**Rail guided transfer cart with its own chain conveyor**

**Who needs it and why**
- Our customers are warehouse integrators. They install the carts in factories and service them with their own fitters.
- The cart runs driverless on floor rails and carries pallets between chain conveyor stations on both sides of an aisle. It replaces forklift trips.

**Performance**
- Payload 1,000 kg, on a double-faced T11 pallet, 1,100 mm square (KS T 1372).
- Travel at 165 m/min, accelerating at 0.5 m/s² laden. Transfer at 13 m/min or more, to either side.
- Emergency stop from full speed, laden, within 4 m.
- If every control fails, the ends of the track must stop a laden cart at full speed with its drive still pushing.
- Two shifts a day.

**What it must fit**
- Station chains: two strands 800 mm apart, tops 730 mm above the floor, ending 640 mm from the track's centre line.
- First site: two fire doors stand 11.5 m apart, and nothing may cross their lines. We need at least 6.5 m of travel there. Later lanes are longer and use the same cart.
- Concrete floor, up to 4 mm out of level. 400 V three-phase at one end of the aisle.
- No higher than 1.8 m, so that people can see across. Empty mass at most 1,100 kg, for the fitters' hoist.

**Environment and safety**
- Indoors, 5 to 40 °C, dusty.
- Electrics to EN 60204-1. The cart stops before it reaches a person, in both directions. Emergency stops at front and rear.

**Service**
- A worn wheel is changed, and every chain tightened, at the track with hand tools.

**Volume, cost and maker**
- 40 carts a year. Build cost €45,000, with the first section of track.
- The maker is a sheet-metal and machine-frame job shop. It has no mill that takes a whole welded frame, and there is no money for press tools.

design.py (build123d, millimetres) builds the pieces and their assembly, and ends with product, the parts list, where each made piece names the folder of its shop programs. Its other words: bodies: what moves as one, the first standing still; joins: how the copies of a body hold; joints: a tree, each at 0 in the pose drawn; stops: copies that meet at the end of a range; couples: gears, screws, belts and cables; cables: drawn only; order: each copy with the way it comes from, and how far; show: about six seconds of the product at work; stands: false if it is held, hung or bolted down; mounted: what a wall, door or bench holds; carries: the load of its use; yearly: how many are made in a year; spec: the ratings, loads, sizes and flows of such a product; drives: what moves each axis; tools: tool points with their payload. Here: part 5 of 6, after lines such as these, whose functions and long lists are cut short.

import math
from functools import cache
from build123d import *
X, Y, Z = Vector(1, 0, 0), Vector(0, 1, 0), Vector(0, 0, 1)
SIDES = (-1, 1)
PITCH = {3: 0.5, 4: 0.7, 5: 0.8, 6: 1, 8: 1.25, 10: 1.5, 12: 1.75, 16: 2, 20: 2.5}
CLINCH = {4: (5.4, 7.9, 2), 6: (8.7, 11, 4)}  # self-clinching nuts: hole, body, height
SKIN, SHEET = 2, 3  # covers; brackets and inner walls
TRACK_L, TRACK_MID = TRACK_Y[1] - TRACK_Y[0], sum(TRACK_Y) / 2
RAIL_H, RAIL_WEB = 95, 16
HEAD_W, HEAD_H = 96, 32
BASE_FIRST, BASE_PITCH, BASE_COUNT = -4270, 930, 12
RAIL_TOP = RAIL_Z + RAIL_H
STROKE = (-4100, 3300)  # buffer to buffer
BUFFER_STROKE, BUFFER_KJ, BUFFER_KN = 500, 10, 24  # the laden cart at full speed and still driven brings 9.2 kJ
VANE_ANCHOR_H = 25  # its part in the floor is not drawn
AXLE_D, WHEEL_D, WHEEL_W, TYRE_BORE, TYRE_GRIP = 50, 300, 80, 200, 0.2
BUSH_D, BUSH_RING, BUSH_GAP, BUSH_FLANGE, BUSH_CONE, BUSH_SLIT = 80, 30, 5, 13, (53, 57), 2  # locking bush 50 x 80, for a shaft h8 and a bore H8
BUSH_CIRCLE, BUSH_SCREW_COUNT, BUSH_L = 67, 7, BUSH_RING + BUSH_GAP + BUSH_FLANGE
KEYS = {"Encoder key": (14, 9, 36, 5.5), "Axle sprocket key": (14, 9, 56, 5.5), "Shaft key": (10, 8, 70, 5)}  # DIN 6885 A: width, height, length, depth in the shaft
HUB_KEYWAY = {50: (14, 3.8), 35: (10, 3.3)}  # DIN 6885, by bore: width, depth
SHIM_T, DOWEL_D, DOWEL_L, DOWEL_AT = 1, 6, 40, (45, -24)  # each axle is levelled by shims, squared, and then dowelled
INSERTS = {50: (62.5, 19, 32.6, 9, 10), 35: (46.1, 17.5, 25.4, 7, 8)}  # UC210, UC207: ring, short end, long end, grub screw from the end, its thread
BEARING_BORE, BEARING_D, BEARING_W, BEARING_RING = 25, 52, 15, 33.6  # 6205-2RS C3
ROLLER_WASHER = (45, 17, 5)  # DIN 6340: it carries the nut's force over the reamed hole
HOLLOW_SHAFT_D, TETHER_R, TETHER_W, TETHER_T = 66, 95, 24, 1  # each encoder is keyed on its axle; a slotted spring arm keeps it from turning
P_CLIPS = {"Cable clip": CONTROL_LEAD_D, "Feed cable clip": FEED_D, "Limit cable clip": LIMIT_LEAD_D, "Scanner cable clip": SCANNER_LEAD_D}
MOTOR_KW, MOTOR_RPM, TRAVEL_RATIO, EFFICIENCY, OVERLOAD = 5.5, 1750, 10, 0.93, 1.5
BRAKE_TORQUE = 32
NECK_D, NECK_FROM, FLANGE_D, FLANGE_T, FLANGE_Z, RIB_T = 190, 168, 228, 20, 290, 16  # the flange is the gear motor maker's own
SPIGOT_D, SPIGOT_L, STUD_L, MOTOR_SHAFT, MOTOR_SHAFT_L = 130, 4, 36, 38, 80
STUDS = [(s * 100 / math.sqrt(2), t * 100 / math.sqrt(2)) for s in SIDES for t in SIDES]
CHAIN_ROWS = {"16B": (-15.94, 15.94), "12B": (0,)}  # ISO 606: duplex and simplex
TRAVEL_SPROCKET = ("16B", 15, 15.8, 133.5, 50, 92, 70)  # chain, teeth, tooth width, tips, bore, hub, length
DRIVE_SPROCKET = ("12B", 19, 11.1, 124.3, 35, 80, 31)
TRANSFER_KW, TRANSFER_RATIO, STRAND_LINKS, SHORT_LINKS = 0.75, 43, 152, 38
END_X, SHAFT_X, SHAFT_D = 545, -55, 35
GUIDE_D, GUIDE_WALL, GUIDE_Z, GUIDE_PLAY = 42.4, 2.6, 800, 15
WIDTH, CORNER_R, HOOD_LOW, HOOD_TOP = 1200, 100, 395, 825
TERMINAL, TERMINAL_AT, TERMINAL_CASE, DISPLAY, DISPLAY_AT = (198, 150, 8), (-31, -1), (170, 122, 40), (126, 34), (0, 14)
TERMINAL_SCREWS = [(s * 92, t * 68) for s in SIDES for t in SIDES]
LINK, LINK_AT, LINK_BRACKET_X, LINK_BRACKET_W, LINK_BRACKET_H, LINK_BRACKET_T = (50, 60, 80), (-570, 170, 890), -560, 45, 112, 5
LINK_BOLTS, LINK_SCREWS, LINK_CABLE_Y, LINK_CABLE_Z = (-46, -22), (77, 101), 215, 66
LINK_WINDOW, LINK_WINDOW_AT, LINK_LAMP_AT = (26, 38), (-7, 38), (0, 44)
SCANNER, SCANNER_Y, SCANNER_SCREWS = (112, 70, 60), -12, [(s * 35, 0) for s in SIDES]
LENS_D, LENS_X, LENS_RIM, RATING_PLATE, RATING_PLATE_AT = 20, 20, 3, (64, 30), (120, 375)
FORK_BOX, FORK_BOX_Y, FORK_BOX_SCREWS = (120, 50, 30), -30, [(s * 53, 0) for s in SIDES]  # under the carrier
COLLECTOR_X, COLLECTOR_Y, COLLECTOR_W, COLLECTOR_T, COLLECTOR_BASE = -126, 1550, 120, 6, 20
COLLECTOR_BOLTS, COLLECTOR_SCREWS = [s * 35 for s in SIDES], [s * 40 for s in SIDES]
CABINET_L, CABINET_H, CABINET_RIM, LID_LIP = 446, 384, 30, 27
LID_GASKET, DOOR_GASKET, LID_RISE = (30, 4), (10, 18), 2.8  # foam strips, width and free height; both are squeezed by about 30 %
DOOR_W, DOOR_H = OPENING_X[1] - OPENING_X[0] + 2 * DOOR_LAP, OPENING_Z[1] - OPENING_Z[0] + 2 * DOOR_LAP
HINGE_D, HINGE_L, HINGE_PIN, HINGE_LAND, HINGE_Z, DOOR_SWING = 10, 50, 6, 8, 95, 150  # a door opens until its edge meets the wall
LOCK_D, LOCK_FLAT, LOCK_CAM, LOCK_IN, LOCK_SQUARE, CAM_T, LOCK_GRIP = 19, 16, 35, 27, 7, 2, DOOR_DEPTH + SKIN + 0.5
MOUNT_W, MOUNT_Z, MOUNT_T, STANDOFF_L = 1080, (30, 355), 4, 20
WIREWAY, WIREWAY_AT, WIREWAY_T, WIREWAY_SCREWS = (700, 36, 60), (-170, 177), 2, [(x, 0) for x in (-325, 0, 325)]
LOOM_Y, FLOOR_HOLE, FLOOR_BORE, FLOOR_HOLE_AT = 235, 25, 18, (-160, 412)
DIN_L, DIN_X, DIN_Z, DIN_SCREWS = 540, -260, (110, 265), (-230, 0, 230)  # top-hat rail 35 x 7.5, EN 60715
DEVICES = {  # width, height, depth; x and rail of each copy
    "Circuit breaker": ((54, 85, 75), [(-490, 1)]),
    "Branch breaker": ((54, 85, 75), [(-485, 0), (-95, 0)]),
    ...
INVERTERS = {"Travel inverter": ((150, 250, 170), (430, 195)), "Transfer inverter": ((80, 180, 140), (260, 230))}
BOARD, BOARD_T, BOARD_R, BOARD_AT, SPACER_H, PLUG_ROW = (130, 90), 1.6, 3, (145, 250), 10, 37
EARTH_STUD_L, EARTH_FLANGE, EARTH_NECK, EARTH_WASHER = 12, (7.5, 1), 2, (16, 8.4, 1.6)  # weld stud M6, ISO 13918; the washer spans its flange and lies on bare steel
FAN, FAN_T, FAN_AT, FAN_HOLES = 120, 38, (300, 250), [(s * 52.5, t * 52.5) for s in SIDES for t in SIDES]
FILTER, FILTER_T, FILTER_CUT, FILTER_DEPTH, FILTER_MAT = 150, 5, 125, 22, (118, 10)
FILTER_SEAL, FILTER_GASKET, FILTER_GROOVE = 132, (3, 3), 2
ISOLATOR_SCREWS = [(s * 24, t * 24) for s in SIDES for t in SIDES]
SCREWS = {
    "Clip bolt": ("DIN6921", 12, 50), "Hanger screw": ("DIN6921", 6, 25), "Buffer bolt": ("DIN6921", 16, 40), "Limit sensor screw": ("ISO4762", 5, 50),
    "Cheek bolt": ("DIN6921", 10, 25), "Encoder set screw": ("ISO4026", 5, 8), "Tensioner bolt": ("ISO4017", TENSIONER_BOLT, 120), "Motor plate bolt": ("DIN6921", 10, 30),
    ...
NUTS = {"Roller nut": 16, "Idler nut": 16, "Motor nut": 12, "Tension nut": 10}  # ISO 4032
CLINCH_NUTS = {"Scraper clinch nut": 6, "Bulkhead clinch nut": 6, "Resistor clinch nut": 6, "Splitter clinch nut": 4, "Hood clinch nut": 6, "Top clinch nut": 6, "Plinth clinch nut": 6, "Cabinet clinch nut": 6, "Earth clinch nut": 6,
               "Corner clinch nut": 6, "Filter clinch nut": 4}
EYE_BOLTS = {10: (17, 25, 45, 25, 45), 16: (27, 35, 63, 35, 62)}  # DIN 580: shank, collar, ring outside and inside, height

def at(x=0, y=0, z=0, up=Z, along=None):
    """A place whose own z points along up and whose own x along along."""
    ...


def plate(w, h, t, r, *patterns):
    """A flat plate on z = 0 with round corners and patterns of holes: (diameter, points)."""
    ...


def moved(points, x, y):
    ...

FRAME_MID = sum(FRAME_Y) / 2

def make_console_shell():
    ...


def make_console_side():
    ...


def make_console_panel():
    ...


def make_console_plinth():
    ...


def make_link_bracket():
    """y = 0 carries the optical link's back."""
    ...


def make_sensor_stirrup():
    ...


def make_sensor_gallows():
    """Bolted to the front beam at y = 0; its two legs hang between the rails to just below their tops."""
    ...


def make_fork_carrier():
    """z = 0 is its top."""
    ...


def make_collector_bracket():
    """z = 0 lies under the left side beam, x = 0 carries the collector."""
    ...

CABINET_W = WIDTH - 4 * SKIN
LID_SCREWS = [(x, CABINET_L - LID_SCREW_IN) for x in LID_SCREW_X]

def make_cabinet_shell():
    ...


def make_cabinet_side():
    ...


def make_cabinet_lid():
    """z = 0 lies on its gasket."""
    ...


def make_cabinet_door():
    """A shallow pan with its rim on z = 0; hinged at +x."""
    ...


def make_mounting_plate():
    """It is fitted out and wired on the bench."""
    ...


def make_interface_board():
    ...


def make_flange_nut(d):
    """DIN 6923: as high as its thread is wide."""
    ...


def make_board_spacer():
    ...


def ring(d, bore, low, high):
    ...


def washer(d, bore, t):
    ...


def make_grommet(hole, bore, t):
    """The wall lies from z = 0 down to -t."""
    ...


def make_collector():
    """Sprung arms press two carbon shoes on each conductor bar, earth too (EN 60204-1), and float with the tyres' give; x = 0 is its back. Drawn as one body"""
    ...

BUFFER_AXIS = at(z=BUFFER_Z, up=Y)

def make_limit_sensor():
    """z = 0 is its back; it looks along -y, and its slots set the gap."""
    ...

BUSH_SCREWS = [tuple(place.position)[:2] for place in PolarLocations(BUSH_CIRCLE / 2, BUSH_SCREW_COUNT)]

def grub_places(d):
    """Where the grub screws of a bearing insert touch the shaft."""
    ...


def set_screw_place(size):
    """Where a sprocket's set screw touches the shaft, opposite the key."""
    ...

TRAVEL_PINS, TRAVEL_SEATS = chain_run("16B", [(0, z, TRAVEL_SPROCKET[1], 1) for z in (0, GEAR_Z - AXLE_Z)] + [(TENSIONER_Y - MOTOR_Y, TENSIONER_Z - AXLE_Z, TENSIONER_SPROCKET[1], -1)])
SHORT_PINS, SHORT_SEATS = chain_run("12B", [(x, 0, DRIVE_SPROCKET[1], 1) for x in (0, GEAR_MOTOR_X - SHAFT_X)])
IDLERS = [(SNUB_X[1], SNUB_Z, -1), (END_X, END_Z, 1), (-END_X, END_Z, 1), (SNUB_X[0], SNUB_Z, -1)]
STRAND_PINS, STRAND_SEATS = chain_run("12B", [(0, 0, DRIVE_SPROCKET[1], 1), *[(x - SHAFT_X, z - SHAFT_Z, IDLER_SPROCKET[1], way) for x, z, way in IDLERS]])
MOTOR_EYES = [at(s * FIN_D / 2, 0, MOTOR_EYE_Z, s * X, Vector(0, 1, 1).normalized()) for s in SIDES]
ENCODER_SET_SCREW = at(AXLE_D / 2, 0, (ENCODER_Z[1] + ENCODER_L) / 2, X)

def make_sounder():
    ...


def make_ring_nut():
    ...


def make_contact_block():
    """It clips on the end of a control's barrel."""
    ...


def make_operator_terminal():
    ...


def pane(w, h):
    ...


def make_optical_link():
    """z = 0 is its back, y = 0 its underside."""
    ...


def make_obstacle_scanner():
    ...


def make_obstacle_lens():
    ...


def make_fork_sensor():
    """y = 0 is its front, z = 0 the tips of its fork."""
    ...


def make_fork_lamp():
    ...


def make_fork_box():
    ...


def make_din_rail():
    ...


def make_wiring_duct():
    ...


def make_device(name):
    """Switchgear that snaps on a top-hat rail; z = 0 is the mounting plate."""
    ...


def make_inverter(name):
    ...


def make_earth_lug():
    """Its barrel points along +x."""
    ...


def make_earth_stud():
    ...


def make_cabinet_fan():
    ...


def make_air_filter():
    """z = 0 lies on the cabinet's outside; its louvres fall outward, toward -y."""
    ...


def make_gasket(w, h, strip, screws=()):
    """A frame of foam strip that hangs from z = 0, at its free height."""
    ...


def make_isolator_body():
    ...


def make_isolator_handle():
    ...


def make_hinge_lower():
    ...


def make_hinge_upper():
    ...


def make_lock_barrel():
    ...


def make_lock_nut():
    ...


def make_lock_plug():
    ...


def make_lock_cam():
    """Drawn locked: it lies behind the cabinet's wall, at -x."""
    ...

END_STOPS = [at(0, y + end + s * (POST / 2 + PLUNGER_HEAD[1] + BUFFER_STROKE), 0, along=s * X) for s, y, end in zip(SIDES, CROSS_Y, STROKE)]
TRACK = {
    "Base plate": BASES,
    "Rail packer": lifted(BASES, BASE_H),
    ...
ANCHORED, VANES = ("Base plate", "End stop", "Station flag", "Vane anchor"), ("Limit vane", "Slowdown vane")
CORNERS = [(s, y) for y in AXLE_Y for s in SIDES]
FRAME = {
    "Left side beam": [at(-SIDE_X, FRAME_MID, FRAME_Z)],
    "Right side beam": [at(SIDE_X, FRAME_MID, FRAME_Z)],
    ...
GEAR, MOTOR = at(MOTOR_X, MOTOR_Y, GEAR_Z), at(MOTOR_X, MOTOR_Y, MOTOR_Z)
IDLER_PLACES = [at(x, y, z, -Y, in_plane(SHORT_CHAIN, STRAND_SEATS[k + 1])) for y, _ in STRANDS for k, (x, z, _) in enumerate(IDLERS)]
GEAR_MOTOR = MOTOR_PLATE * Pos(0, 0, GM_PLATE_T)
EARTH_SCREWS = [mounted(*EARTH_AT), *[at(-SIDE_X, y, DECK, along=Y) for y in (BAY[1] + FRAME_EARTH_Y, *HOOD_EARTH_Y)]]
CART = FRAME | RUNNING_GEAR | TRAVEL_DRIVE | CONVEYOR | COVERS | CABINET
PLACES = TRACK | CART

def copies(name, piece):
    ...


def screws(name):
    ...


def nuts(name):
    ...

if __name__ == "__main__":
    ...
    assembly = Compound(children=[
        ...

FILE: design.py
        *copies("Warning sounder", make_sounder()),  # Warning sounder
        *copies("Ring nut", make_ring_nut()),  # Ring nut
        *copies("Contact block", make_contact_block()),  # Contact block
        *copies("Console plinth", make_console_plinth()),  # Console plinth
        *screws("Plinth screw"),  # Plinth screw
        *copies("Console shell", make_console_shell()),  # Console shell
        *copies("Console side", make_console_side()),  # Console side
        *copies("Console panel", make_console_panel()),  # Console panel
        *screws("Console screw"),  # Console screw
        *nuts("Plinth clinch nut"),  # Plinth clinch nut
        *copies("Operator terminal", make_operator_terminal()),  # Operator terminal
        *copies("Terminal display", pane(*DISPLAY)),  # Terminal display
        *screws("Terminal screw"),  # Terminal screw
        *copies("Link bracket", make_link_bracket()),  # Link bracket
        *screws("Link bracket screw"),  # Link bracket screw
        *copies("Optical link", make_optical_link()),  # Optical link
        *copies("Optical link window", pane(*LINK_WINDOW)),  # Optical link window
        *copies("Optical link lamp", make_fork_lamp()),  # Optical link lamp
        *screws("Link screw"),  # Link screw
        *copies("Sensor stirrup", make_sensor_stirrup()),  # Sensor stirrup
        *screws("Stirrup bolt"),  # Stirrup bolt
        *copies("Obstacle sensor", make_obstacle_scanner()),  # Obstacle sensor
        *copies("Obstacle sensor lens", make_obstacle_lens()),  # Obstacle sensor lens
        *copies("Rating plate", pane(*RATING_PLATE)),  # Rating plate
        *screws("Scanner screw"),  # Scanner screw
        *copies("Sensor gallows", make_sensor_gallows()),  # Sensor gallows
        *screws("Gallows bolt"),  # Gallows bolt
        *copies("Fork carrier", make_fork_carrier()),  # Fork carrier
        *screws("Carrier screw"),  # Carrier screw
        *copies("Fork sensor", make_fork_sensor()),  # Fork sensor
        *copies("Fork lamp", make_fork_lamp()),  # Fork lamp
        *screws("Fork screw"),  # Fork screw
        *copies("Fork junction box", make_fork_box()),  # Fork junction box
        *screws("Fork box screw"),  # Fork box screw
        *copies("Limit sensor", make_limit_sensor()),  # Limit sensor
        *screws("Limit sensor screw"),  # Limit sensor screw
        *copies("Collector bracket", make_collector_bracket()),  # Collector bracket
        *screws("Collector bolt"),  # Collector bolt
        *copies("Current collector", make_collector()),  # Current collector
        *screws("Collector screw"),  # Collector screw
        *copies("Cabinet shell", make_cabinet_shell()),  # Cabinet shell
        *copies("Cabinet side", make_cabinet_side()),  # Cabinet side
        *copies("Mounting plate", make_mounting_plate()),  # Mounting plate
        *copies("Plate standoff", ring(CLINCH[6][0], 6, 0, STANDOFF_L)),  # Plate standoff
        *screws("Mounting plate screw"),  # Mounting plate screw
        *screws("Cabinet bolt"),  # Cabinet bolt
        *nuts("Cabinet clinch nut"),  # Cabinet clinch nut
        *copies("Cabinet lid", make_cabinet_lid()),  # Cabinet lid
        *copies("Lid gasket", make_gasket(CABINET_W + 2 * SKIN, CABINET_L, LID_GASKET, moved(LID_SCREWS, 0, -CABINET_L / 2))),  # Lid gasket
        *screws("Lid screw"),  # Lid screw
        *copies("Cabinet door", make_cabinet_door()),  # Cabinet door
        *copies("Door gasket", make_gasket(DOOR_W - 4 * SKIN, DOOR_H - 4 * SKIN, DOOR_GASKET)),  # Door gasket
        *copies("Hinge lower half", make_hinge_lower()),  # Hinge lower half
        *copies("Hinge upper half", make_hinge_upper()),  # Hinge upper half
        *copies("Lock barrel", make_lock_barrel()),  # Lock barrel
        *copies("Lock plug", make_lock_plug()),  # Lock plug
        *copies("Lock cam", make_lock_cam()),  # Lock cam
        *screws("Cam screw"),  # Cam screw
        *copies("Lock nut", make_lock_nut()),  # Lock nut
        *copies("DIN rail", make_din_rail()),  # DIN rail
        *screws("Rail screw"),  # Rail screw
        *copies("Wiring duct", make_wiring_duct()),  # Wiring duct
        *copies("Circuit breaker", make_device("Circuit breaker")),  # Circuit breaker
        *copies("Branch breaker", make_device("Branch breaker")),  # Branch breaker
        *copies("Safety contactor", make_device("Safety contactor")),  # Safety contactor
        *copies("Power supply", make_device("Power supply")),  # Power supply
        *copies("Safety relay", make_device("Safety relay")),  # Safety relay
        *copies("Controller", make_device("Controller")),  # Controller
        *copies("Terminal row", make_device("Terminal row")),  # Terminal row
        *copies("Travel inverter", make_inverter("Travel inverter")),  # Travel inverter
        *copies("Transfer inverter", make_inverter("Transfer inverter")),  # Transfer inverter
        *screws("Inverter screw"),  # Inverter screw
        *copies("Board spacer", make_board_spacer()),  # Board spacer
        *copies("Interface board", make_interface_board()),  # Interface board
        *screws("Board screw"),  # Board screw
        *copies("Earth lug", make_earth_lug()),  # Earth lug
        *screws("Earth screw"),  # Earth screw
        *copies("Earth stud", make_earth_stud()),  # Earth stud
        *copies("Earth washer", washer(*EARTH_WASHER)),  # Earth washer
        *copies("Earth nut", make_flange_nut(6)),  # Earth nut
        *nuts("Earth clinch nut"),  # Earth clinch nut
        *copies("Cabinet fan", make_cabinet_fan()),  # Cabinet fan
        *screws("Fan screw"),  # Fan screw
        *copies("Air filter", make_air_filter()),  # Air filter
        *copies("Filter mat", plate(FILTER_MAT[0], *FILTER_MAT, 2)),  # Filter mat
        *copies("Filter gasket", make_gasket(FILTER_SEAL, FILTER_SEAL, FILTER_GASKET)),  # Filter gasket
        *screws("Filter screw"),  # Filter screw
        *nuts("Filter clinch nut"),  # Filter clinch nut
        *copies("Floor grommet", make_grommet(FLOOR_HOLE, FLOOR_BORE, SKIN)),  # Floor grommet
        *copies("Isolator body", make_isolator_body()),  # Isolator body
        *copies("Isolator handle", make_isolator_handle()),  # Isolator handle
        *screws("Isolator screw"),  # Isolator screw
    ])


# The product

def named(name, *numbers):
    """The names of a piece's copies: all, or those with these numbers."""
    return [f"{name}-{k}" for k in numbers or range(1, len(PLACES[name]) + 1)]


def every(*names):
    return [copy for name in names for copy in named(name)]


def place_of(copy):
    name, _, number = copy.rpartition("-")
    return PLACES[name][int(number) - 1]


def listed(vector):
    return [round(v, 4) + 0.0 for v in vector]


def made(material, finish, *names):
    return {name: {"folder": name.lower().replace(" ", "_"), "material": material, "finish": finish} for name in names}


def bought(what, material, finish, grams=None, **more):
    return {"bought": what, "material": material, "finish": finish, **({"grams": grams} if grams else {}), **more}


def thread(d, place, start, end, male=False, pitch=None):
    """A thread along a place's z."""
    return {"male": male, "d": d, "pitch": pitch or PITCH[d], "from": listed((place * Pos(0, 0, start)).position), "to": listed((place * Pos(0, 0, end)).position)}


def tapped(d, points, start, end, on=Location()):
    return [thread(d, on * Pos(x, y), start, end) for x, y in points]


def screw_entry(name, standard, d, length):
    if standard != "DIN6921":
        return {"bought": f"{standard} M{d}x{length}", "finish": "zinc steel", **({} if standard == "ISO4017" else {"material": "steel, with nylon thread lock patch"})}
    lock = "nylon thread lock patch" if name in ON_PLASTIC else "serrated locking flange"
    return bought(f"hex flange bolt M{d} x {length}, class 8.8, {lock}, zinc plated, DIN 6921", "steel, class 8.8", "zinc steel", threads=[thread(d, Location(), -2 * PITCH[d], -length, True)])


def eye_entry(d, finish):
    return bought(f"eye bolt DIN580 M{d}", "forged steel C15E", finish, threads=[thread(d, Location(), 0, -EYE_BOLTS[d][0], True)])


def insert_threads(d):
    return [thread(INSERTS[d][4], place, 0, (INSERTS[d][0] - d) / 2) for place in grub_places(d)]


def sprocket_entry(size, grams):
    chain, teeth, _, _, bore, hub, length = size
    return bought(f"sprocket {chain}-{len(CHAIN_ROWS[chain])}, {teeth} hardened teeth, finished to order: {length} through the hub, bore {bore} H7, keyway {HUB_KEYWAY[bore][0]}", "steel C45", "blackened steel", grams, threads=[thread(8, set_screw_place(size), 0, (hub - bore) / 2)])


ORANGE, BLACK, GREY = "#f0501e paint", "#232527 paint", "#737c90 paint"
STEEL, SHEET_STEEL, STRONG_STEEL = "mild steel S235", "steel DC01", "structural steel S355"
TRAVEL_MOTOR = (f"gear motor 132S, {MOTOR_KW} kW, {MOTOR_RPM} rpm, 400 V 11 A, IP55, with spring-applied brake {BRAKE_TORQUE} N m 24 V, hand release and 1024-line encoder, "
                f"upright on its foot-mounted helical-bevel gearbox, ratio {TRAVEL_RATIO}, 800 N m, with lip seals")
BUFFER = f"hydraulic buffer, foot-mounted, stroke {BUFFER_STROKE}, {BUFFER_KJ} kJ, {BUFFER_KN} kN, 3 m/s, with gas return"
TENSIONER_SET = "idler sprocket 16B-2, 12 teeth, with two sealed ball bearings and spacer sleeve, bore 20"
AXLE_ENCODER = "hollow-shaft safety encoder 24 V, absolute, 4096 steps x 4096 turns, SSI, PL d, bore 50 H7 with keyway 14, with spring tether"
LOCKING_BUSH = f"self-centring keyless locking bush {AXLE_D} x {BUSH_D}, a slit cone clamp with {BUSH_SCREW_COUNT} screws M8 of class 12.9 at 41 N m, 2150 N m, 89 kN"
AIR_FILTER = f"louvred air filter {FILTER} x {FILTER} for a {FILTER_CUT} cut-out, IP54, with mat"
HELICAL_MOTOR = f"helical gear motor {TRANSFER_KW} kW, 400 V 2 A, ratio {TRANSFER_RATIO}, {MOTOR_RPM / TRANSFER_RATIO:.0f} rpm, with brake 24 V and encoder"

CONDUCTOR, IDLER = f"enclosed conductor rail, 4 poles, 400 V 60 A, {TRACK_L / 1000} m, with end feed and end cap", "idler sprocket 12B-1, 15 teeth, with sealed ball bearing, bore 16"
PILLOW, FLANGE_UNIT = "cast pillow block with sealed ball bearing, size UCP210, 35 kN", "square flange unit with sealed ball bearing, size UCF207, 25 kN"
ROLLER_BEARING = f"sealed deep groove ball bearing 6205-2RS C3, {BEARING_BORE} x {BEARING_D} x {BEARING_W}, greased for life, 14 kN"
STOP_BUTTON, OPERATOR_UNIT = "emergency stop mushroom button, 40 mm, twist release, for a 22 mm hole", "operator terminal 24 V 6 W with text display and keypad"
OBSTACLE_UNIT = "infrared safety obstacle sensor 24 V, protective field 5.5 m, two OSSD outputs, PL d"
LINK_UNIT, FORK_UNIT = "infrared data link 24 V 2 W", "fork light barrier 24 V, 24 mm gap, with lamp"
HINGE, LOCK, MAIN_ISOLATOR = "weld-on bullet hinge 10 x 50", "cam lock 19 x 16, cam 35", "main switch-disconnector 32 A, 0-1, 3-pole, padlockable, with shrouded terminals and an earth terminal, plate 64 x 64"
ON_PLASTIC, LOCKED_NUTS = ("Strip screw", "Hanger screw"), ("Roller nut", "Idler nut", "Motor nut")
BARREL_THREAD = [thread(22, Location(), 0, -12, True, 1.5)]
PIECES = {
    **made(STEEL, ORANGE, *FRAME, "Drive cheek", "Plain cheek", "Top bar", "Beam foot", "Tension lug", "Motor plate", "Bulkhead", "Hood top", "Hood corner", "Console plinth"),
    **made(STRONG_STEEL, ORANGE, "Cross beam", "Striker"),  # these two of the frame take the buffer's force
    **made(SHEET_STEEL, ORANGE, "Hood", "Hood lid", "Service panel", "Side skirt", "Console shell", "Console side", "Console panel", "Cabinet shell", "Cabinet side", "Cabinet lid", "Cabinet door", "Drive apron"),
    **made(STEEL, BLACK, "Inner cheek", "Outer cheek", "Cheek post", "Wheel guard", "Scraper holder", "Roller plate", "Roller arm", "Chain guard", "Chain guard side", "Upper chain guard", "Load guide", "Guide stay", "Link bracket",
           "Stay gusset", "Collector bracket", "Wheel hub", "Roller hub", "End stop", "Rail packer"),
    **made(STEEL, "#c9ced3 paint", "Base plate"),
    **made(STEEL, "zinc steel", "Station flag", *VANES, "Vane packer", "Tensioner nut", "Mounting plate", "Sensor stirrup", "Sensor gallows", "Fork carrier", "Idler spacer"),
    **made(STEEL, "blackened steel", "Axle sleeve"),
    **made("steel C45", "blackened steel", "Drive axle", "Idle axle", "Conveyor shaft"),
    **made("alloy steel 42CrMo4", "blackened steel", "Roller pin"),  # bar as sold, quenched and tempered: its stem is tightened like a bolt
    **made("stainless steel 304", "stainless steel", "Bearing shim", "Cover shim"),
    **made("TPU", "#4a3b2c plastic", "Roller tread"),
    **made("rubber NBR", "black rubber", "Rail scraper"),
    **made("HDPE", "black plastic", "Wear strip"),
    **made("FR4", "green", "Interface board"),
    **{name: screw_entry(name, *size) for name, size in SCREWS.items()},
    **{name: {"bought": f"ISO4032 M{d}", **({"material": "steel, set with thread lock"} if name in LOCKED_NUTS else {}), **({"finish": "blackened steel"} if name == "Roller nut" else {})} for name, d in NUTS.items()},
    **{name: bought(f"parallel key DIN6885 A {w} x {h} x {length}", "steel C45", "bright steel") for name, (w, h, length, _) in KEYS.items()},
    **{name: {"bought": f"CLINCH M{d}"} for name, d in CLINCH_NUTS.items()},
    **{name: bought(f"rubber-lined P-clip for {d} mm cable, hole M6", "zinc steel with EPDM", "zinc steel", 6) for name, d in P_CLIPS.items()},
    "Rail": bought(f"rolled flat-top crane rail {HEAD_W} x {RAIL_H}, 41 kg/m, {TRACK_L / 1000} m", "steel", "#8b857b paint"),
    "Rail clip": bought("forged rail clip, slotted for an M12 bolt, for a 10 mm foot", "steel", "blackened steel"),
    "Conductor housing": bought(CONDUCTOR, "PVC", "#d8dad2 plastic"),
    "Conductor bar": bought(CONDUCTOR, "copper", "copper"),
    "Conductor end cap": bought(CONDUCTOR, "PVC", "grey plastic"),
    "Conductor feed": bought(CONDUCTOR, "PVC", "grey plastic", 300),
    "Conductor hanger": bought("snap-in hanger for the conductor rail", "PA6", "grey plastic"),
    "Current collector": bought("double current collector, 4 poles, 400 V 50 A, two sprung arms with carbon shoes on each pole", "PA6-GF30", "black plastic", 1400, threads=tapped(6, [(y, 0) for y in COLLECTOR_SCREWS], 0, 2 - COLLECTOR_BASE, at(up=X))),
    "Buffer body": bought(BUFFER, "steel", BLACK),
    "Buffer plunger": bought(BUFFER, "steel", "chrome"),
    "Limit sensor": bought("inductive safety sensor 24 V, 40 x 40, slotted foot, range 15 mm, two OSSD outputs that open over steel, PL d", "PBT-GF30", "black plastic", 180),
    "Bearing dowel": {"bought": f"ISO2338 {DOWEL_D}x{DOWEL_L}"},
    "Plate standoff": {"bought": f"STANDOFF M6x{STANDOFF_L}"},
    "Lifting eye": eye_entry(16, "zinc steel"),
    "Motor eye bolt": eye_entry(10, GREY),
    "Wheel tyre": bought(f"press-on tyre {WHEEL_D} x {WHEEL_W} x {TYRE_BORE}, cast polyurethane 92 Shore A on a steel band, 1800 kg", "steel band with polyurethane", "#b9853c plastic", 7200),
    "Pillow block": bought(PILLOW, "cast iron", BLACK, 2450),
    "Pillow block insert": bought(PILLOW, "bearing steel 100Cr6", "bright steel", 350, threads=insert_threads(AXLE_D)),
    "Flange unit": bought(FLANGE_UNIT, "cast iron", GREY, 1280),
    "Flange unit insert": bought(FLANGE_UNIT, "bearing steel 100Cr6", "bright steel", 220, threads=insert_threads(SHAFT_D)),
    "Roller bearing inner ring": bought(ROLLER_BEARING, "bearing steel 100Cr6", "bright steel"),
    "Roller bearing outer ring": bought(ROLLER_BEARING, "bearing steel 100Cr6", "bright steel"),
    "Roller washer": bought("hardened thick washer DIN 6340 for M16, {1} x {0} x {2}, 350 HV".format(*ROLLER_WASHER), "hardened steel", "blackened steel"),
    "Bore circlip": bought("bore circlip DIN 472 52 x 2, groove 55 x 2.15", "spring steel", "blackened steel", 9, flexible=True),
    "Shaft circlip": bought("shaft circlip DIN 471 25 x 1.2, groove 23.9 x 1.3", "spring steel", "blackened steel", 2, flexible=True),
    "Locking bush cone": bought(LOCKING_BUSH, "steel C45", "bright steel"),
    "Locking bush ring": bought(LOCKING_BUSH, "steel C45", "bright steel", threads=tapped(8, BUSH_SCREWS, BUSH_RING, 0)),
    "Bush screw": {"bought": "{} M{}x{}".format(*SCREWS["Bush screw"]), "material": "steel, class 12.9", "finish": "blackened steel"},
    "Axle encoder": bought(AXLE_ENCODER, "aluminium", BLACK, 700),
    "Encoder hollow shaft": bought(AXLE_ENCODER, "stainless steel", "blackened steel", 500, threads=[thread(5, ENCODER_SET_SCREW, 0, (HOLLOW_SHAFT_D - AXLE_D) / 2)]),
    "Gear case": bought(TRAVEL_MOTOR, "cast iron", GREY, 42000, threads=[thread(12, Pos(x, y), FLANGE_Z + 10, FLANGE_Z + STUD_L, True) for x, y in STUDS]),
    "Gear output shaft": bought(TRAVEL_MOTOR, "steel", "bright steel", 10000),
    "Gear input pinion": bought(TRAVEL_MOTOR, "steel", "bright steel", 2500),
    "Gear output bearing": bought(TRAVEL_MOTOR, "bearing steel 100Cr6", "bright steel", 460),
    "Gear input bearing": bought(TRAVEL_MOTOR, "bearing steel 100Cr6", "bright steel", 390),
    "Motor housing": bought(TRAVEL_MOTOR, "aluminium", GREY, 14000, threads=[thread(10, eye, 0, -20) for eye in MOTOR_EYES]),
    "Motor stator": bought(TRAVEL_MOTOR, "electrical steel with copper windings", "copper", 24000),
    "Motor rotor": bought(TRAVEL_MOTOR, "steel", "bright steel", 18000),
    "Motor bearing": bought(TRAVEL_MOTOR, "bearing steel 100Cr6", "bright steel", 630),
    "Motor brake": bought(TRAVEL_MOTOR, "steel", "zinc steel", 7500),
    "Motor encoder": bought(TRAVEL_MOTOR, "aluminium", "aluminium", 400),
    "Motor cowl": bought(TRAVEL_MOTOR, "steel", GREY, 2100),
    "Motor encoder cowl": bought(TRAVEL_MOTOR, "steel", GREY, 1700),
    "Gear motor case": bought(HELICAL_MOTOR, "cast iron and aluminium", GREY, 22000),
    "Gear motor output": bought(HELICAL_MOTOR, "steel", "bright steel", 1150),
    "Travel sprocket": sprocket_entry(TRAVEL_SPROCKET, 3600),
    "Tensioner sprocket": bought(TENSIONER_SET, "steel C45", "zinc steel", 1900),
    "Tensioner inner ring": bought(TENSIONER_SET, "bearing steel 100Cr6", "bright steel", 340),
    "Drive sprocket": sprocket_entry(DRIVE_SPROCKET, 1350),
    "Idler sprocket": bought(IDLER, "steel C45", "zinc steel", 450),
    "Idler inner ring": bought(IDLER, "bearing steel 100Cr6", "bright steel", 45),
    "Travel chain": bought(f"roller chain 16B-2, duplex, self-lubricating, {len(TRAVEL_PINS)} pitches, 106 kN", "steel", "blackened steel", 5700),
    "Short chain": bought(f"roller chain 12B-1, simplex, {len(SHORT_PINS)} pitches, 29 kN", "steel", "blackened steel", 900),
    "Conveyor chain": bought(f"roller chain 12B-1, straight plates, {len(STRAND_PINS)} pitches, 29 kN", "steel", "grey steel", 3800),
    "Tube plug": bought(f"ribbed end plug for pipe {GUIDE_D} x {GUIDE_WALL}", "LDPE", "black plastic", 11),
    "Photoelectric sensor": bought("diffuse photoelectric sensor 24 V", "ABS", "blue plastic", 40),
    "Distribution box": bought("sensor distribution box 24 V, 8 x M12, with keyed plugs", "PA6-GF30", "black plastic", 350),
    "Coupler strip": bought("strip of four separate screened M12 couplers, 8 pins each, with keyed plugs", "PA6-GF30", "black plastic", 350),
    "Fork junction box": bought("sensor junction box 24 V, three inlets and one 5-core outlet, IP65", "aluminium", BLACK, 200, threads=tapped(4, FORK_BOX_SCREWS, 0, 10)),
    "Braking resistor": bought("braking resistor 47 ohm 600 W, its element and leads sealed to IP54, in a guard cage, with thermostat", "galvanised steel", "zinc steel", 2500),
    "Beam grommet": bought("rubber grommet for a 50 mm hole, 50 x 42, 6 mm wall", "rubber", "black rubber", 12, flexible=True),
    "Motor grommet": bought("rubber grommet for a 40 mm hole, 40 x 32, 2 mm panel", "rubber", "black rubber", 8, flexible=True),
    "Small grommet": bought("cable grommet 20 x 15 for 3 mm sheet", "rubber", "black rubber", 2, flexible=True),
    "Floor grommet": bought("membrane grommet 25 x 18 for 2 mm sheet", "rubber", "black rubber", 3, flexible=True),
    "Warning sounder": bought("warning sounder with flashing lamp 24 V 2 W, for a 22 mm hole", "PC", "#f0a020 plastic", 45, threads=BARREL_THREAD),
    "Yellow disc": bought("yellow legend disc 68 mm for a stop button", "PC", "#f2dc14 plastic"),
    "Stop button body": bought(STOP_BUTTON, "PA6", "black plastic", 14, threads=BARREL_THREAD),
    "Stop button head": bought(STOP_BUTTON, "PA6", "#e8141e plastic", 14),
    "Key switch": bought("panel key switch 22 mm, 3 positions: manual, automatic, reset with spring return", "zinc alloy", "dark grey plastic", 36, threads=BARREL_THREAD),
    "Key legend plate": bought("legend plate for a 22 mm control", "PC", "white plastic"),
    "Ring nut": bought("fixing ring M22 x 1.5", "PA6", "grey plastic", 4, threads=[thread(22, Location(), 0, 6, pitch=1.5)]),
    "Contact block": bought("clip-on contact block, 2 contacts, 240 V 3 A", "PA6", "grey plastic", 28),
    "Operator terminal": bought(OPERATOR_UNIT, "ABS", "#7c8598 plastic", 900, threads=tapped(4, TERMINAL_SCREWS, 0, TERMINAL[2] - 1)),
    "Terminal display": bought(OPERATOR_UNIT, "glass", "#8fe63c plastic", 30),
    "Optical link": bought(LINK_UNIT, "ABS", "#e2dfc8 plastic", 250, threads=tapped(4, [(0, z - LINK_AT[2] + HOOD_TOP) for z in LINK_SCREWS], 0, 13)),
    "Optical link window": bought(LINK_UNIT, "PC", "#3a0a14 plastic", 2),
    "Optical link lamp": bought(LINK_UNIT, "PC", "#f01428 plastic", 1),
    "Obstacle sensor": bought(OBSTACLE_UNIT, "ABS", "black plastic", 500, threads=tapped(4, SCANNER_SCREWS, 0, 10)),
    "Obstacle sensor lens": bought(OBSTACLE_UNIT, "PC", "#6e3c6e plastic", 1),
    "Rating plate": bought("self-adhesive aluminium rating plate {} x {}".format(*RATING_PLATE), "aluminium", "aluminium"),
    "Fork sensor": bought(FORK_UNIT, "PBT-GF30", "#8d9098 plastic", 120),
    "Fork lamp": bought(FORK_UNIT, "PC", "#a8f03c plastic", 1),
    "Hinge lower half": bought(HINGE, STEEL, ORANGE, 19),
    "Hinge upper half": bought(HINGE, STEEL, ORANGE, 11),
    "Lock barrel": bought(LOCK, "zinc die-cast", "chrome", 18, threads=[thread(LOCK_D, Location(), 0, -16, True, 1)]),
    "Lock plug": bought(LOCK, "zinc die-cast", "zinc steel", 15, threads=[thread(5, Location(), 0.2 - LOCK_GRIP - CAM_T, 10 - LOCK_GRIP)]),
    "Lock cam": bought("cam 35 with lead-in ramps for a cam lock, square 7", "steel", "zinc steel", 14),
    "Lock nut": bought("panel nut M19 x 1", "steel", "zinc steel", 3, threads=[thread(LOCK_D, Location(), 0, 3, pitch=1)]),
    "DIN rail": bought(f"top-hat rail 35 x 7.5, EN 60715, {DIN_L} long", "galvanised steel", "zinc steel"),
    "Circuit breaker": bought("circuit breaker 3-pole 400 V C25, for a DIN rail", "PA6 V0", "white plastic", 380),
    "Branch breaker": bought("circuit breaker 3-pole 400 V C6, for a DIN rail", "PA6 V0", "white plastic", 380),
    "Safety contactor": bought("contactor 3-pole 400 V 25 A with a mirror contact (EN 60947-4-1 annex F), coil 24 V with suppressor, for a DIN rail", "PA6 V0", "grey plastic", 550),
    "Power supply": bought("power supply 400 V to 24 V 10 A 240 W, for a DIN rail", "aluminium", "aluminium", 1000),
    "Safety relay": bought("configurable safety relay 24 V, 24 inputs with feedback monitoring, 6 outputs, motion monitor for two SSI encoders, Ethernet, manual reset, for a DIN rail", "PA6 V0", "yellow plastic", 600),
    "Controller": bought("programmable controller 24 V 10 W, 24 inputs, 16 outputs, three Ethernet ports and a fieldbus port, for a DIN rail", "PC V0", "dark grey plastic", 700),
    "Terminal row": bought("row of terminal blocks 400 V 32 A with earth terminals and 24 V fuse terminals, two of 4 A and two of 2 A, for a DIN rail", "PA6 V0", "grey plastic", 600),
    "Travel inverter": bought("inverter 400 V 5.5 kW, 13 A, 20 A peak, 180 W loss, with its own fan, brake chopper and safe torque off", "PC-ABS V0", "dark grey plastic", 4800),
    "Transfer inverter": bought("inverter 400 V 0.75 kW, 2.4 A, 3.6 A peak, with safe torque off", "PC-ABS V0", "dark grey plastic", 1600),
    "Board spacer": bought("male-female hexagon standoff M3 x 10 + 6", "brass", "brass", 2, threads=[thread(3, Location(), -0.75, -6, True), thread(3, Location(), SPACER_H, SPACER_H - 6)]),
    "Earth lug": bought("crimp ring lug for M6, 6 mm2, tinned", "copper", "tin", 2),
    "Earth stud": bought(f"weld stud M6 x {EARTH_STUD_L}, ISO 13918 PT, steel 4.8, copper plated", STEEL, "copper plated steel", threads=[thread(6, Location(), EARTH_NECK, EARTH_STUD_L, True)]),
    "Earth washer": {"bought": "ISO7089 M8"},
    **{name: bought(f"serrated flange nut M{d}, class 8, zinc plated, DIN 6923", "steel, class 8", "zinc steel", threads=[thread(d, Location(), 0, d)]) for name, d in (("Earth nut", 6), ("Vane nut", 8))},
    "Vane anchor": bought("wedge anchor M8 x 80 for concrete, zinc plated", "steel", "zinc steel", threads=[thread(8, Location(), 0, VANE_ANCHOR_H, True)]),
    "Cabinet fan": bought("axial fan 120 x 120 x 38, 24 V 7 W, 185 m3/h", "PBT-GF30", "black plastic", 280),
    "Air filter": bought(AIR_FILTER, "ABS V0", "light grey plastic", 150, threads=tapped(4, FAN_HOLES, -FILTER_DEPTH, 10 - FILTER_DEPTH)),
    "Filter mat": bought(AIR_FILTER, "polyester felt", "white plastic", 5),
    "Filter gasket": bought(AIR_FILTER, "PU foam", "black rubber", 1),
    "Lid gasket": bought("self-adhesive EPDM foam strip {} x {}".format(*LID_GASKET), "EPDM foam", "black rubber", 55),
    "Door gasket": bought("self-adhesive EPDM foam strip {} x {}, semi-closed cell, 10 kPa at most at 30 % squeeze".format(*DOOR_GASKET), "EPDM foam", "black rubber", 40),
    "Wiring duct": bought("slotted wiring duct {1} x {2}, {0} long, with retaining fingers".format(*WIREWAY), "PVC", "grey plastic"),
    "Isolator body": bought(MAIN_ISOLATOR, "PA6 V0", "black plastic", 250, threads=tapped(4, ISOLATOR_SCREWS, 0, 12)),
    "Isolator handle": bought(MAIN_ISOLATOR, "PA6 V0", "red plastic", 40),
}


def bush_screws(n):
    return named("Bush screw")[(n - 1) * BUSH_SCREW_COUNT:n * BUSH_SCREW_COUNT]


def wheel_set(n):
    """What turns with axle n."""
    ends = (2 * n - 1, 2 * n)
    return ([copy for name in ("Pillow block insert", "Axle sleeve", "Wheel hub", "Wheel tyre", "Locking bush cone", "Locking bush ring") for copy in named(name, *ends)]
            + named("Block grub screw", *range(4 * n - 3, 4 * n + 1)) + [copy for k in ends for copy in bush_screws(k)] + [f"{name}-{n}" for name in ("Encoder key", "Encoder hollow shaft", "Encoder set screw")])


def on_stud(n):
    """What goes on earth stud n, in this order."""
    return [f"Earth washer-{n}", f"Earth lug-{len(EARTH_SCREWS) + n}", f"Earth nut-{n}"]


def roller_bearings(ring_name, n):
    return named(f"Roller bearing {ring_name} ring", 2 * n - 1, 2 * n)


FOUR, EIGHT, DOOR_NAMES = range(1, 5), range(1, 9), ("left door", "right door")
MOVING = {
    "drive axle": ["Drive axle-1", *wheel_set(1), "Axle sprocket key-1", "Travel sprocket-1", "Sprocket set screw-1"],
    "idle axle": ["Idle axle-1", *wheel_set(2)],
    "gear output": ["Gear output shaft-1", "Travel sprocket-2", "Sprocket set screw-2"],
    "travel rotor": ["Motor rotor-1", "Gear input pinion-1"],
    "tensioner": ["Tensioner sprocket-1"],
    **{f"buffer {n}": [f"Buffer plunger-{n}"] for n in (1, 2)},
    **{f"guide roller {n}": [f"Roller hub-{n}", f"Roller tread-{n}", f"Bore circlip-{n}", *roller_bearings("outer", n)] for n in FOUR},
    "transfer": ["Conveyor shaft-1", *every("Shaft key", "Flange unit insert", "Unit grub screw"), *named("Drive sprocket", 1, 2, 3), *named("Sprocket set screw", 3, 4, 5)],
    "gear motor shaft": ["Gear motor output-1", "Drive sprocket-4", "Sprocket set screw-6"],
    **{f"idler {n}": [f"Idler sprocket-{n}"] for n in EIGHT},
    **{door: [f"Cabinet door-{n}", f"Door gasket-{n}", f"Lock barrel-{n}", f"Lock nut-{n}", *named("Hinge upper half", 2 * n - 1, 2 * n), f"Earth stud-{4 + n}", *on_stud(4 + n)] for n, door in enumerate(DOOR_NAMES, 1)},
    **{f"{door} lock": [f"Lock plug-{n}", f"Lock cam-{n}", f"Cam screw-{n}"] for n, door in enumerate(DOOR_NAMES, 1)},
}
BODIES = {name: [copy for copy in every(*pieces) if not any(copy in body for body in MOVING.values())] for name, pieces in (("track", TRACK), ("cart", CART))} | MOVING


def hinge(name, copy, axis, on="cart", **more):
    return {"name": name, "type": "hinge", "on": on, "moves": name, "at": listed(place_of(copy).position), "axis": listed(axis), **more}


JOINTS = [  # stop buttons, key switch, isolator, fan and collector arms move as sold, and have no joints here
    {"name": "travel", "type": "slide", "on": "track", "moves": "cart", "at": [0, FRAME_MID, RAIL_TOP], "axis": [0, 1, 0], "range": list(STROKE), "lifts_off": True},  # it rests on its rails; the collector comes off before it is lifted
    *[{"name": f"buffer {n}", "type": "slide", "on": "track", "moves": f"buffer {n}", "at": listed((stop * BUFFER_AXIS).position), "axis": [0, s, 0], "range": [0, BUFFER_STROKE], "holds_by": "load"}
      for n, (s, stop) in enumerate(zip(SIDES, END_STOPS), 1)],
    hinge("drive axle", "Drive axle-1", X), hinge("idle axle", "Idle axle-1", X), hinge("gear output", "Gear output shaft-1", X), hinge("travel rotor", "Motor rotor-1", Z), hinge("tensioner", "Tensioner sprocket-1", X),
    *[hinge(f"guide roller {n}", f"Roller hub-{n}", Z) for n in FOUR],  # each turns only while it touches the rail
    hinge("transfer", "Conveyor shaft-1", Y), hinge("gear motor shaft", "Gear motor output-1", Y),
    *[hinge(f"idler {n}", f"Idler sprocket-{n}", Y) for n in EIGHT],
    *[hinge(door, f"Hinge upper half-{2 * n}", -s * Z, range=[0, DOOR_SWING], lifts_off=True, after={f"{door} lock": 90}) for n, (s, door) in enumerate(zip(SIDES, DOOR_NAMES), 1)],
    *[hinge(f"{door} lock", f"Lock plug-{n}", Y, door, range=[0, 90], holds_by=[f"Lock plug-{n}", f"Lock barrel-{n}"]) for n, door in enumerate(DOOR_NAMES, 1)],
]
COUPLES = [
    {"follows": "drive axle", "drive": "travel", "between": ["Wheel tyre-1", "Rail-1"], "friction": True},
    {"follows": "idle axle", "drive": "travel", "between": ["Wheel tyre-3", "Rail-1"], "friction": True},
    {"follows": "gear output", "drive": "drive axle", "between": ["Travel sprocket-2", "Travel sprocket-1"], "belt": "Travel chain-1"},
    {"follows": "tensioner", "drive": "drive axle", "between": ["Tensioner sprocket-1", "Travel sprocket-1"], "belt": "Travel chain-1", "crossed": True},
    {"follows": "travel rotor", "drive": "gear output", "ratio": TRAVEL_RATIO, "between": ["Gear input pinion-1", "Gear output shaft-1"], "unit": True},
    {"follows": "gear motor shaft", "drive": "transfer", "between": ["Drive sprocket-4", "Drive sprocket-3"], "belt": "Short chain-1"},
    *[{"follows": f"idler {4 * n + k + 1}", "drive": "transfer", "between": [f"Idler sprocket-{4 * n + k + 1}", f"Drive sprocket-{n + 1}"], "belt": f"Conveyor chain-{n + 1}", "crossed": way < 0}
      for n in range(2) for k, (_, _, way) in enumerate(IDLERS)],
]


def joined(how, pieces, hosts):
    """Each of the copies is joined to its host; the hosts repeat in turn."""
    return [[copy, hosts[k % len(hosts)], how] for k, copy in enumerate(pieces)]


def twice(names):
    return [name for name in names for _ in range(2)]


BEAMS = ["Left side beam-1", "Right side beam-1"]
CLINCHED_IN = {"Bulkhead clinch nut": "Bulkhead", "Resistor clinch nut": "Bulkhead", "Splitter clinch nut": "Bulkhead", "Hood clinch nut": "Hood", "Top clinch nut": "Hood top",
               "Plinth clinch nut": "Console plinth", "Cabinet clinch nut": "Cabinet shell", "Earth clinch nut": "Mounting plate", "Corner clinch nut": "Hood corner", "Plate standoff": "Cabinet shell"}
JOINS = [  # welds are MAG fillet welds; on the covers they are TIG stitches, ground flush
    *joined("weld", twice(every("Tie beam", "Front beam", "Cross beam")), BEAMS),
    *joined("weld", every("Conveyor post", "Bearing pad", "Side pad"), BEAMS),
    *joined("weld", named("Post cap"), named("Conveyor post")),
    *joined("weld", named("Striker"), named("Cross beam")),
    *joined("weld", named("Beam cap"), named("Cross beam") * 2 + twice(BEAMS)),
    *joined("weld", named("Front beam cap"), ["Front beam-1"]),
    *joined("weld", named("Lifting boss"), twice(named("Cross beam"))),
    *joined("weld", named("Stay pad"), twice(named("Cross beam"))),
    *joined("weld", every("Gear bed", "Tensioner lug"), BEAMS[1:]),
    *joined("weld", every("Gear bed", "Tensioner lug"), ["Tensioner plate-1"]),
    *joined("weld", named("Inner cheek"), named("Wheel guard")),
    *joined("weld", named("Cheek post"), twice(twice(named("Inner cheek")))),
    *joined("weld", named("Roller arm"), named("Roller plate")),
    *joined("weld", named("Chain guard side"), ["Chain guard-1"]),
    *[join for k, side in enumerate(("Plain cheek", "Drive cheek")) for join in joined("weld", named("Top bar") + named("Tension lug")[k::2], named(side)) + joined("weld", named("Beam foot"), twice(named(side)))],
    *joined("weld", named("Guide stay"), twice(named("Load guide"))),
    *joined("weld", named("Stay gusset"), named("Guide stay")),
    *joined("weld", every("Hood top", "Hood corner"), ["Hood-1"]),
    *joined("weld", twice(["Console shell-1", "Console panel-1"]), named("Console side")),
    *joined("weld", every("Cabinet side", "Hinge lower half"), ["Cabinet shell-1"]),
    *joined("weld", named("Hinge upper half"), twice(named("Cabinet door"))),
    *joined("weld", named("Earth stud"), [*twice(named("Cabinet side")), *every("Cabinet door", "Cabinet lid", "Hood top", "Hood lid")]),  # stud welds
    *joined("press", named("Wheel tyre"), named("Wheel hub")),
    *joined("clamp", named("Locking bush cone"), twice(every("Drive axle", "Idle axle"))),
    *joined("clamp", named("Locking bush ring"), named("Wheel hub")),
    *joined("press", named("Tube plug"), twice(named("Load guide"))),
    *joined("overmould", named("Roller tread"), named("Roller hub")),
    *joined("press", named("Roller bearing outer ring"), twice(named("Roller hub"))),
    *joined("press", named("Bearing dowel"), named("Bearing pad")),
    *joined("press", named("Filter clinch nut"), twice(twice(named("Cabinet side")))),
    *joined("glue", every("Door gasket", "Lid gasket", "Rating plate"), every("Cabinet door", "Cabinet lid", "Upper chain guard")),
    *joined("press", named("Scraper clinch nut"), twice(twice(named("Wheel guard")))),
    *[join for nut, host in CLINCHED_IN.items() for join in joined("press", named(nut), named(host))],
    *joined("clamp", named("Contact block"), every("Stop button body", "Key switch")),  # it latches on the barrel as sold; the latch is not drawn
    *joined("clamp", named("Rail clip"), [rail for rail in named("Rail") for _ in range(2 * BASE_COUNT)]),
    *joined("snap", named("Conductor hanger"), ["Conductor housing-1"]),
    *[[copy, f"DIN rail-{rail + 1}", "snap"] for name, (_, places) in DEVICES.items() for copy, (_, rail) in zip(named(name), places)],
]


def put(pieces, way=Z, travel=200):
    return {"put": [pieces] if isinstance(pieces, str) else pieces, "from": listed(way), "travel": travel}


def led(pieces, *moves):
    """A step with several straight moves, from the copies' place outward."""
    return {"put": [pieces] if isinstance(pieces, str) else pieces, "path": [listed(move) for move in moves]}


def radial(name, centre, axis, travel):
    """Steps that bring the fasteners of a flange in from its rim, one by one."""
    return [led(copy, axis * travel, (place.position - centre - axis * (place.position - centre).dot(axis)).normalized() * 150) for copy, place in zip(named(name), PLACES[name])]


def by_direction(pieces, sign=1):
    ways = {}
    for copy in pieces:
        ways.setdefault(tuple(listed(place_of(copy).z_axis.direction * sign)), []).append(copy)
    return ways.items()


def axial(pieces, travel=None, sign=1):
    """Steps that bring copies in along their own z, those of one direction together."""
    pieces = named(pieces) if isinstance(pieces, str) else pieces
    name = pieces[0].rpartition("-")[0]
    return [put(same, way, travel or (SCREWS[name][2] + 2 if name in SCREWS else 30)) for way, same in by_direction(pieces, sign)]


def clinched(pieces, side):
    """Steps that bring clinch nuts in from a folded piece's open side and press them home."""
    return [led(same, Vector(way) * 10, side) for way, same in by_direction(pieces)]


def group(name, steps, way=Z, travel=200):
    return [{"group": name, "steps": steps}, put("@" + name, way, travel)]


def threaded(copy):
    return {"put": [copy], "in_place": "threaded"}


def housing_steps(n, s):
    four = range(4 * n - 3, 4 * n + 1)
    return group(f"wheel housing {n}", [put(f"Inner cheek-{n}"), put(named("Cheek post", *four), s * X), put(f"Wheel guard-{n}", s * X), *clinched(named("Scraper clinch nut", *four), s * X * 150)], s * X)


def axle_steps(n, first):
    """The axle goes up from below with its bearings; its wheels then go on from the sides, up to their sleeves, and are locked."""
    steps, wheels = list(first), []
    for s, k in zip(SIDES, (2 * n - 1, 2 * n)):
        steps += [put([f"Pillow block-{k}", f"Pillow block insert-{k}"], s * X, 250), *axial(named("Block grub screw", 2 * k - 1, 2 * k)), put(f"Axle sleeve-{k}", s * X), put(f"Bearing shim-{k}")]
        wheels += [*group(f"wheel {k}", [put(f"Wheel hub-{k}"), put(f"Wheel tyre-{k}", s * X, 100)], s * X), put([f"Locking bush ring-{k}", f"Locking bush cone-{k}"], s * X), *axial(bush_screws(k))]
    return [*group(f"axle {n}", steps, -Z, 400), *axial(named("Bearing bolt", *range(4 * n - 3, 4 * n + 1))), put(named("Bearing dowel", 2 * n - 1, 2 * n), -Z), *wheels]


def roller_steps(n, s):
    roller = [put(f"Roller hub-{n}"), {"put": [f"Roller tread-{n}"], "in_place": "poured"}, *[put(list(rings), Z, 60) for rings in zip(roller_bearings("inner", n), roller_bearings("outer", n))],
              put(f"Bore circlip-{n}", Z, 20), put(f"Roller pin-{n}", Z, 60), put(f"Shaft circlip-{n}", -Z, 20)]
    return group(f"roller bracket {n}", [put(f"Roller plate-{n}"), put(f"Roller arm-{n}", s * X), *group(f"roller {n}", roller, -Z, 100), put(f"Roller washer-{n}", Z, 40), put(f"Roller nut-{n}", Z, 40), *axial([f"Pin set screw-{n}"])], -Z, 200)


def jack_steps(n, back, way):
    return [{"group": f"tensioner {n}", "steps": [put(f"Tension screw-{n}"), put(f"Tension nut-{n}", -back, 70)]}, led(f"@tensioner {n}", back * 56, way * 300)]


def strand_steps(n, s):
    steps = [put(f"Drive cheek-{n}"), put(f"Top bar-{n}", -s * Y), put(f"Plain cheek-{n}", -s * Y), put(named("Beam foot", 2 * n - 1, 2 * n), -Z),
             put(f"Tension lug-{2 * n - 1}", -s * Y), put(f"Tension lug-{2 * n}", s * Y), put(f"Wear strip-{n}"), *axial(named("Strip screw", *range(6 * n - 5, 6 * n + 1)))]
    for k in range(4 * n - 3, 4 * n + 1):
        steps += [put([f"Idler sprocket-{k}", f"Idler inner ring-{k}"], -Z, 400), put(named("Idler spacer", 2 * k - 1, 2 * k), -Z, 400)]
    idlers, jacks = range(4 * n - 3, 4 * n + 1), (2 * n - 1, 2 * n)
    steps += [*axial(named("Idler spacer", *[2 * len(IDLER_PLACES) + k for k in jacks])), *axial(named("Take-up bolt", n)), *axial(named("Idler bolt", *range(3 * n - 2, 3 * n + 1))), *axial(named("Idler nut", *idlers))]
    for k in jacks:
        steps += jack_steps(k, X, Z)
    return group(f"chain beam {n}", steps, -s * Y, 200)


def sprocket_steps(n, s):
    screw = f"Sprocket set screw-{n + 2}"
    return [put(f"Drive sprocket-{n}", s * Y, 120), led(screw, place_of(screw).z_axis.direction * 30, s * Y * 200)]


def guide_steps(n):
    ends = (2 * n - 1, 2 * n)
    return group(f"load guide {n}", [put(f"Load guide-{n}"), put(named("Guide stay", *ends), -Z), put(named("Stay gusset", *ends), X, 100), *axial(named("Tube plug", *ends))])


def control_steps(n, *front):
    return [*[step for pieces in front for step in axial(pieces, 40)], *axial(named("Ring nut", n)), *axial(named("Contact block", n), 30, -1)]


def earth_steps(*numbers):
    return [step for layer in zip(*map(on_stud, numbers)) for step in axial(layer)]


def door_steps(n, s):
    steps = [put(f"Cabinet door-{n}"), put(named("Hinge upper half", 2 * n - 1, 2 * n), s * X, 30), *axial(named("Earth stud", 4 + n)),
             put([f"Lock barrel-{n}", f"Lock plug-{n}"], Y, 40), put(f"Lock nut-{n}", -Y, 40), put(f"Door gasket-{n}", -Y, 40), *earth_steps(4 + n)]
    return [{"group": f"door {n}", "steps": steps}, led(f"@door {n}", Z * 30, Y * 100), *[led(f"{name}-{n}", Y * -60, Z * 300) for name in ("Lock cam", "Cam screw")]]


FRAME_STEPS = [put(BEAMS), put(named("Tie beam")), put(named("Bearing pad"), -Z), *axial("Side pad"), put(every("Front beam", "Cross beam", "Conveyor post", "Gear bed")),
               put(every("Post cap", "Stay pad", "Lifting boss")), put(every("Striker", "Tensioner plate"), -Z), put("Tensioner lug-1", -Z), *axial(every("Beam cap", "Front beam cap"))]
CONVEYOR_STEPS = [
    *strand_steps(1, 1), put(["Flange unit-1", "Flange unit insert-1"], Y), put("Conveyor shaft-1", Y), put(["Flange unit-2", "Flange unit insert-2"], Y), *strand_steps(2, -1),
    led(named("Unit bolt", 1, 2, 3, 4), Y * 80, Z * 400), led(named("Unit bolt", 5, 6, 7, 8), Y * -80, Z * 400), *axial("Unit grub screw"),
    *group("gear motor", [put("Motor plate-1"), put(["Gear motor case-1", "Gear motor output-1"], -Y, 90), *radial("Gear motor bolt", GEAR_MOTOR.position, -Y, 22)], -Y, 80),
    *radial("Motor plate bolt", GEAR_MOTOR.position, -Y, 60),
    put(named("Shaft key"), -Z, 120), *sprocket_steps(3, 1), *sprocket_steps(4, 1), *sprocket_steps(1, -1), *sprocket_steps(2, 1),
    threaded("Short chain-1"), threaded("Conveyor chain-1"), threaded("Conveyor chain-2"), put("Drive apron-1", -Y), put("Drive apron-2", Y), *axial("Apron screw"),
    *axial(every("Photoelectric sensor", "Distribution box"), 80), *axial("Eye sensor screw"), *axial(named("Splitter screw", 3, 4))]
CONSOLE_STEPS = [
    put("Console side-1"), put("Console panel-1", X), put("Console side-2", X), put("Console shell-1"), *axial(["Operator terminal-1", "Terminal display-1"], 80), *axial("Terminal screw"),
    *control_steps(3, ["Stop button body-3", "Stop button head-3"]), *control_steps(5, ["Key legend plate-1"], ["Key switch-1"])]
HOOD_STEPS = [
    put("Hood-1"), put(every("Hood top", "Hood corner")), put("Earth stud-8", -Z), *axial(every("Hood clinch nut", "Top clinch nut", "Corner clinch nut")), put(named("Small grommet")), *earth_steps(8),
    *[step for n in (1, 2) for step in control_steps(n, [f"Yellow disc-{n}"], [f"Stop button body-{n}", f"Stop button head-{n}"])],
    *group("plinth", [put("Console plinth-1"), *clinched(named("Plinth clinch nut"), Z * 60)]), put("Link bracket-1"), *axial(every("Plinth screw", "Link bracket screw")), *group("console", CONSOLE_STEPS),
    *[led(named("Cover shim", 2 + s, 3 + s), Z * -25, X * s * 60) for s in SIDES], *axial("Console screw"), put(every("Optical link", "Optical link window", "Optical link lamp")), *axial("Link screw")]
PANEL_STEPS = [
    put("Mounting plate-1"), *axial("Earth clinch nut"), put(every("DIN rail", "Wiring duct"), Y, 100), *axial("Rail screw", 100), put(every(*DEVICES), Y, 100), put(every(*INVERTERS), Y, 100), *axial("Inverter screw", 200),
    *axial("Board spacer", 200), *axial("Interface board", 200), *axial("Board screw", 200), *[put(copy, Y) for copy in ("Earth lug-1", "Earth screw-1")]]
CABINET_STEPS = [
    put("Cabinet shell-1"), put(named("Plate standoff"), -Y, 40), put("Cabinet side-1", -X), put("Cabinet side-2", X), put(named("Hinge lower half"), Y, 30), *axial(named("Earth stud", *FOUR)),
    led(named("Cabinet clinch nut", 1, 2, 3, 4), Z * -10, Y * -60, Z * 60), led(named("Cabinet clinch nut", 5, 6, 7, 8), Y * 60, Z * 60), *clinched(named("Filter clinch nut"), Z * 300),
    put("Floor grommet-1", -Z), *earth_steps(*FOUR), *group("mounting plate", PANEL_STEPS, Z, 400), led(named("Mounting plate screw"), Y * 220, Z * 400),
    *axial(every("Air filter", "Filter mat", "Filter gasket"), 40), *axial("Filter screw"), put("Cabinet fan-1", Z, 250), *axial("Fan screw"),
    put("Isolator body-1", -Y, 100), put("Isolator handle-1", Y, 50), *axial("Isolator screw"),
    *control_steps(4, ["Yellow disc-3"], ["Stop button body-4", "Stop button head-4"]), *axial("Warning sounder", 60), *axial(["Ring nut-6"], 60)]
MOTOR_UNIT = [copy for name, entry in PIECES.items() if entry.get("bought") == TRAVEL_MOTOR for copy in named(name)]
MOTOR_STEPS = [put(MOTOR_UNIT), *radial("Motor nut", MOTOR.position, Z, STUD_L - FLANGE_T + 1), *axial("Motor eye bolt")]  # as it is delivered
CART_STEPS = [
    *group("frame", FRAME_STEPS), *axial("Beam grommet"), *axial("Lifting eye", 40), *axial("Limit sensor"), *axial("Limit sensor screw"),
    *[step for n, (s, _) in enumerate(CORNERS, 1) for step in housing_steps(n, s)], *axial("Housing bolt"),
    put("Tensioner nut-1", -Z), put(every("Tensioner sprocket", "Tensioner inner ring"), -Z), led("Tensioner bolt-1", X * -130, Z * 300), *jack_steps(5, -Y, -Z),
    *axle_steps(1, [put("Drive axle-1"), put("Axle sprocket key-1", -Z, 30), put("Travel sprocket-1", X, 350), *axial(["Sprocket set screw-1"])]), *axle_steps(2, [put("Idle axle-1")]),
    *axial("Outer cheek", 80), *axial("Cheek bolt"),
    *[step for n, (s, _) in enumerate(CORNERS, 1) for step in roller_steps(n, s)], *[led(named("Bracket bolt", *range(4 * n - 3, 4 * n + 1)), s * X * 140, Z * -250) for n, (s, _) in enumerate(CORNERS, 1)],
    put(named("Encoder key"), -Z, 20), *[put([f"Axle encoder-{n}", f"Encoder hollow shaft-{n}"], -X, 60) for n in (1, 2)], *axial("Encoder set screw"), *axial("Encoder screw"), *axial("Rail scraper"), *axial("Scraper holder"), *axial("Scraper screw"),
    *group("travel motor", MOTOR_STEPS), *[led(named("Gear bolt", 2 + s, 3 + s), Z * 42, X * s * 150, Z * 400) for s in SIDES],
    put("Travel sprocket-2", -X, 100), *axial(["Sprocket set screw-2"]), threaded("Travel chain-1"),
    *group("chain guard", [put("Chain guard-1"), put("Chain guard side-1", -X), put("Chain guard side-2", X)], -Z, 300), *axial("Guard bolt"),
    put("Upper chain guard-1", -X), *axial("Upper guard bolt"), *axial("Rating plate"),

    *[step for n, s in enumerate(SIDES, 1) for step in group(f"obstacle sensor {n}", [put(f"Sensor stirrup-{n}"), put([f"Obstacle sensor-{n}", *named("Obstacle sensor lens", 2 * n - 1, 2 * n)], s * Y), *axial(named("Scanner screw", 2 * n - 1, 2 * n))], -Z)],
    *axial("Stirrup bolt"), put("Collector bracket-1", -Z), *axial("Collector bolt"), *axial(every(*P_CLIPS)), *axial("Cable clip screw"), put("Sensor gallows-1", -Y), *axial("Gallows bolt"),
    *group("fork sensors", [put("Fork carrier-1"), *[put([f"Fork sensor-{n}", f"Fork lamp-{n}"], -Z, 120) for n in (1, 2, 3)], *axial("Fork screw"), *axial("Fork junction box", 120), *axial("Fork box screw")], -Y),
    *axial("Carrier screw"), *group("conveyor", CONVEYOR_STEPS, Z, 400), *axial("Foot bolt"),
    *[step for n in (1, 2) for step in guide_steps(n)], *axial("Stay bolt"),
    *group("bulkhead", [put("Bulkhead-1"), *clinched(named("Bulkhead clinch nut"), Y * -80), *axial(every("Resistor clinch nut", "Splitter clinch nut"))], Z, 400),
    led(named("Bulkhead bolt"), Z * 20, Y * -80, Z * 400), led(["Braking resistor-1", "Coupler strip-1"], Y * -120, Z * 350), led(named("Resistor screw"), Y * -120, Z * 350), *axial(named("Splitter screw", 1, 2)),
    put("Side skirt-1", -X), put("Side skirt-2", X),
    *group("cabinet", CABINET_STEPS, Z, 400), *axial("Cabinet bolt"), put(named("Earth lug", 2, 3, 4), Z, 400), *axial(named("Earth screw", 2, 3, 4)), *door_steps(1, -1), *door_steps(2, 1),
    *group("cabinet lid", [put("Cabinet lid-1"), put("Earth stud-7", -Z), put("Lid gasket-1", -Z), *earth_steps(7)]), *axial("Lid screw"),
    *group("hood", HOOD_STEPS, -Y, 900), led(named("Cover shim")[4:8], Y * 400, Z * 400), led(named("Cover shim")[8:], Y * -60, Z * 400),
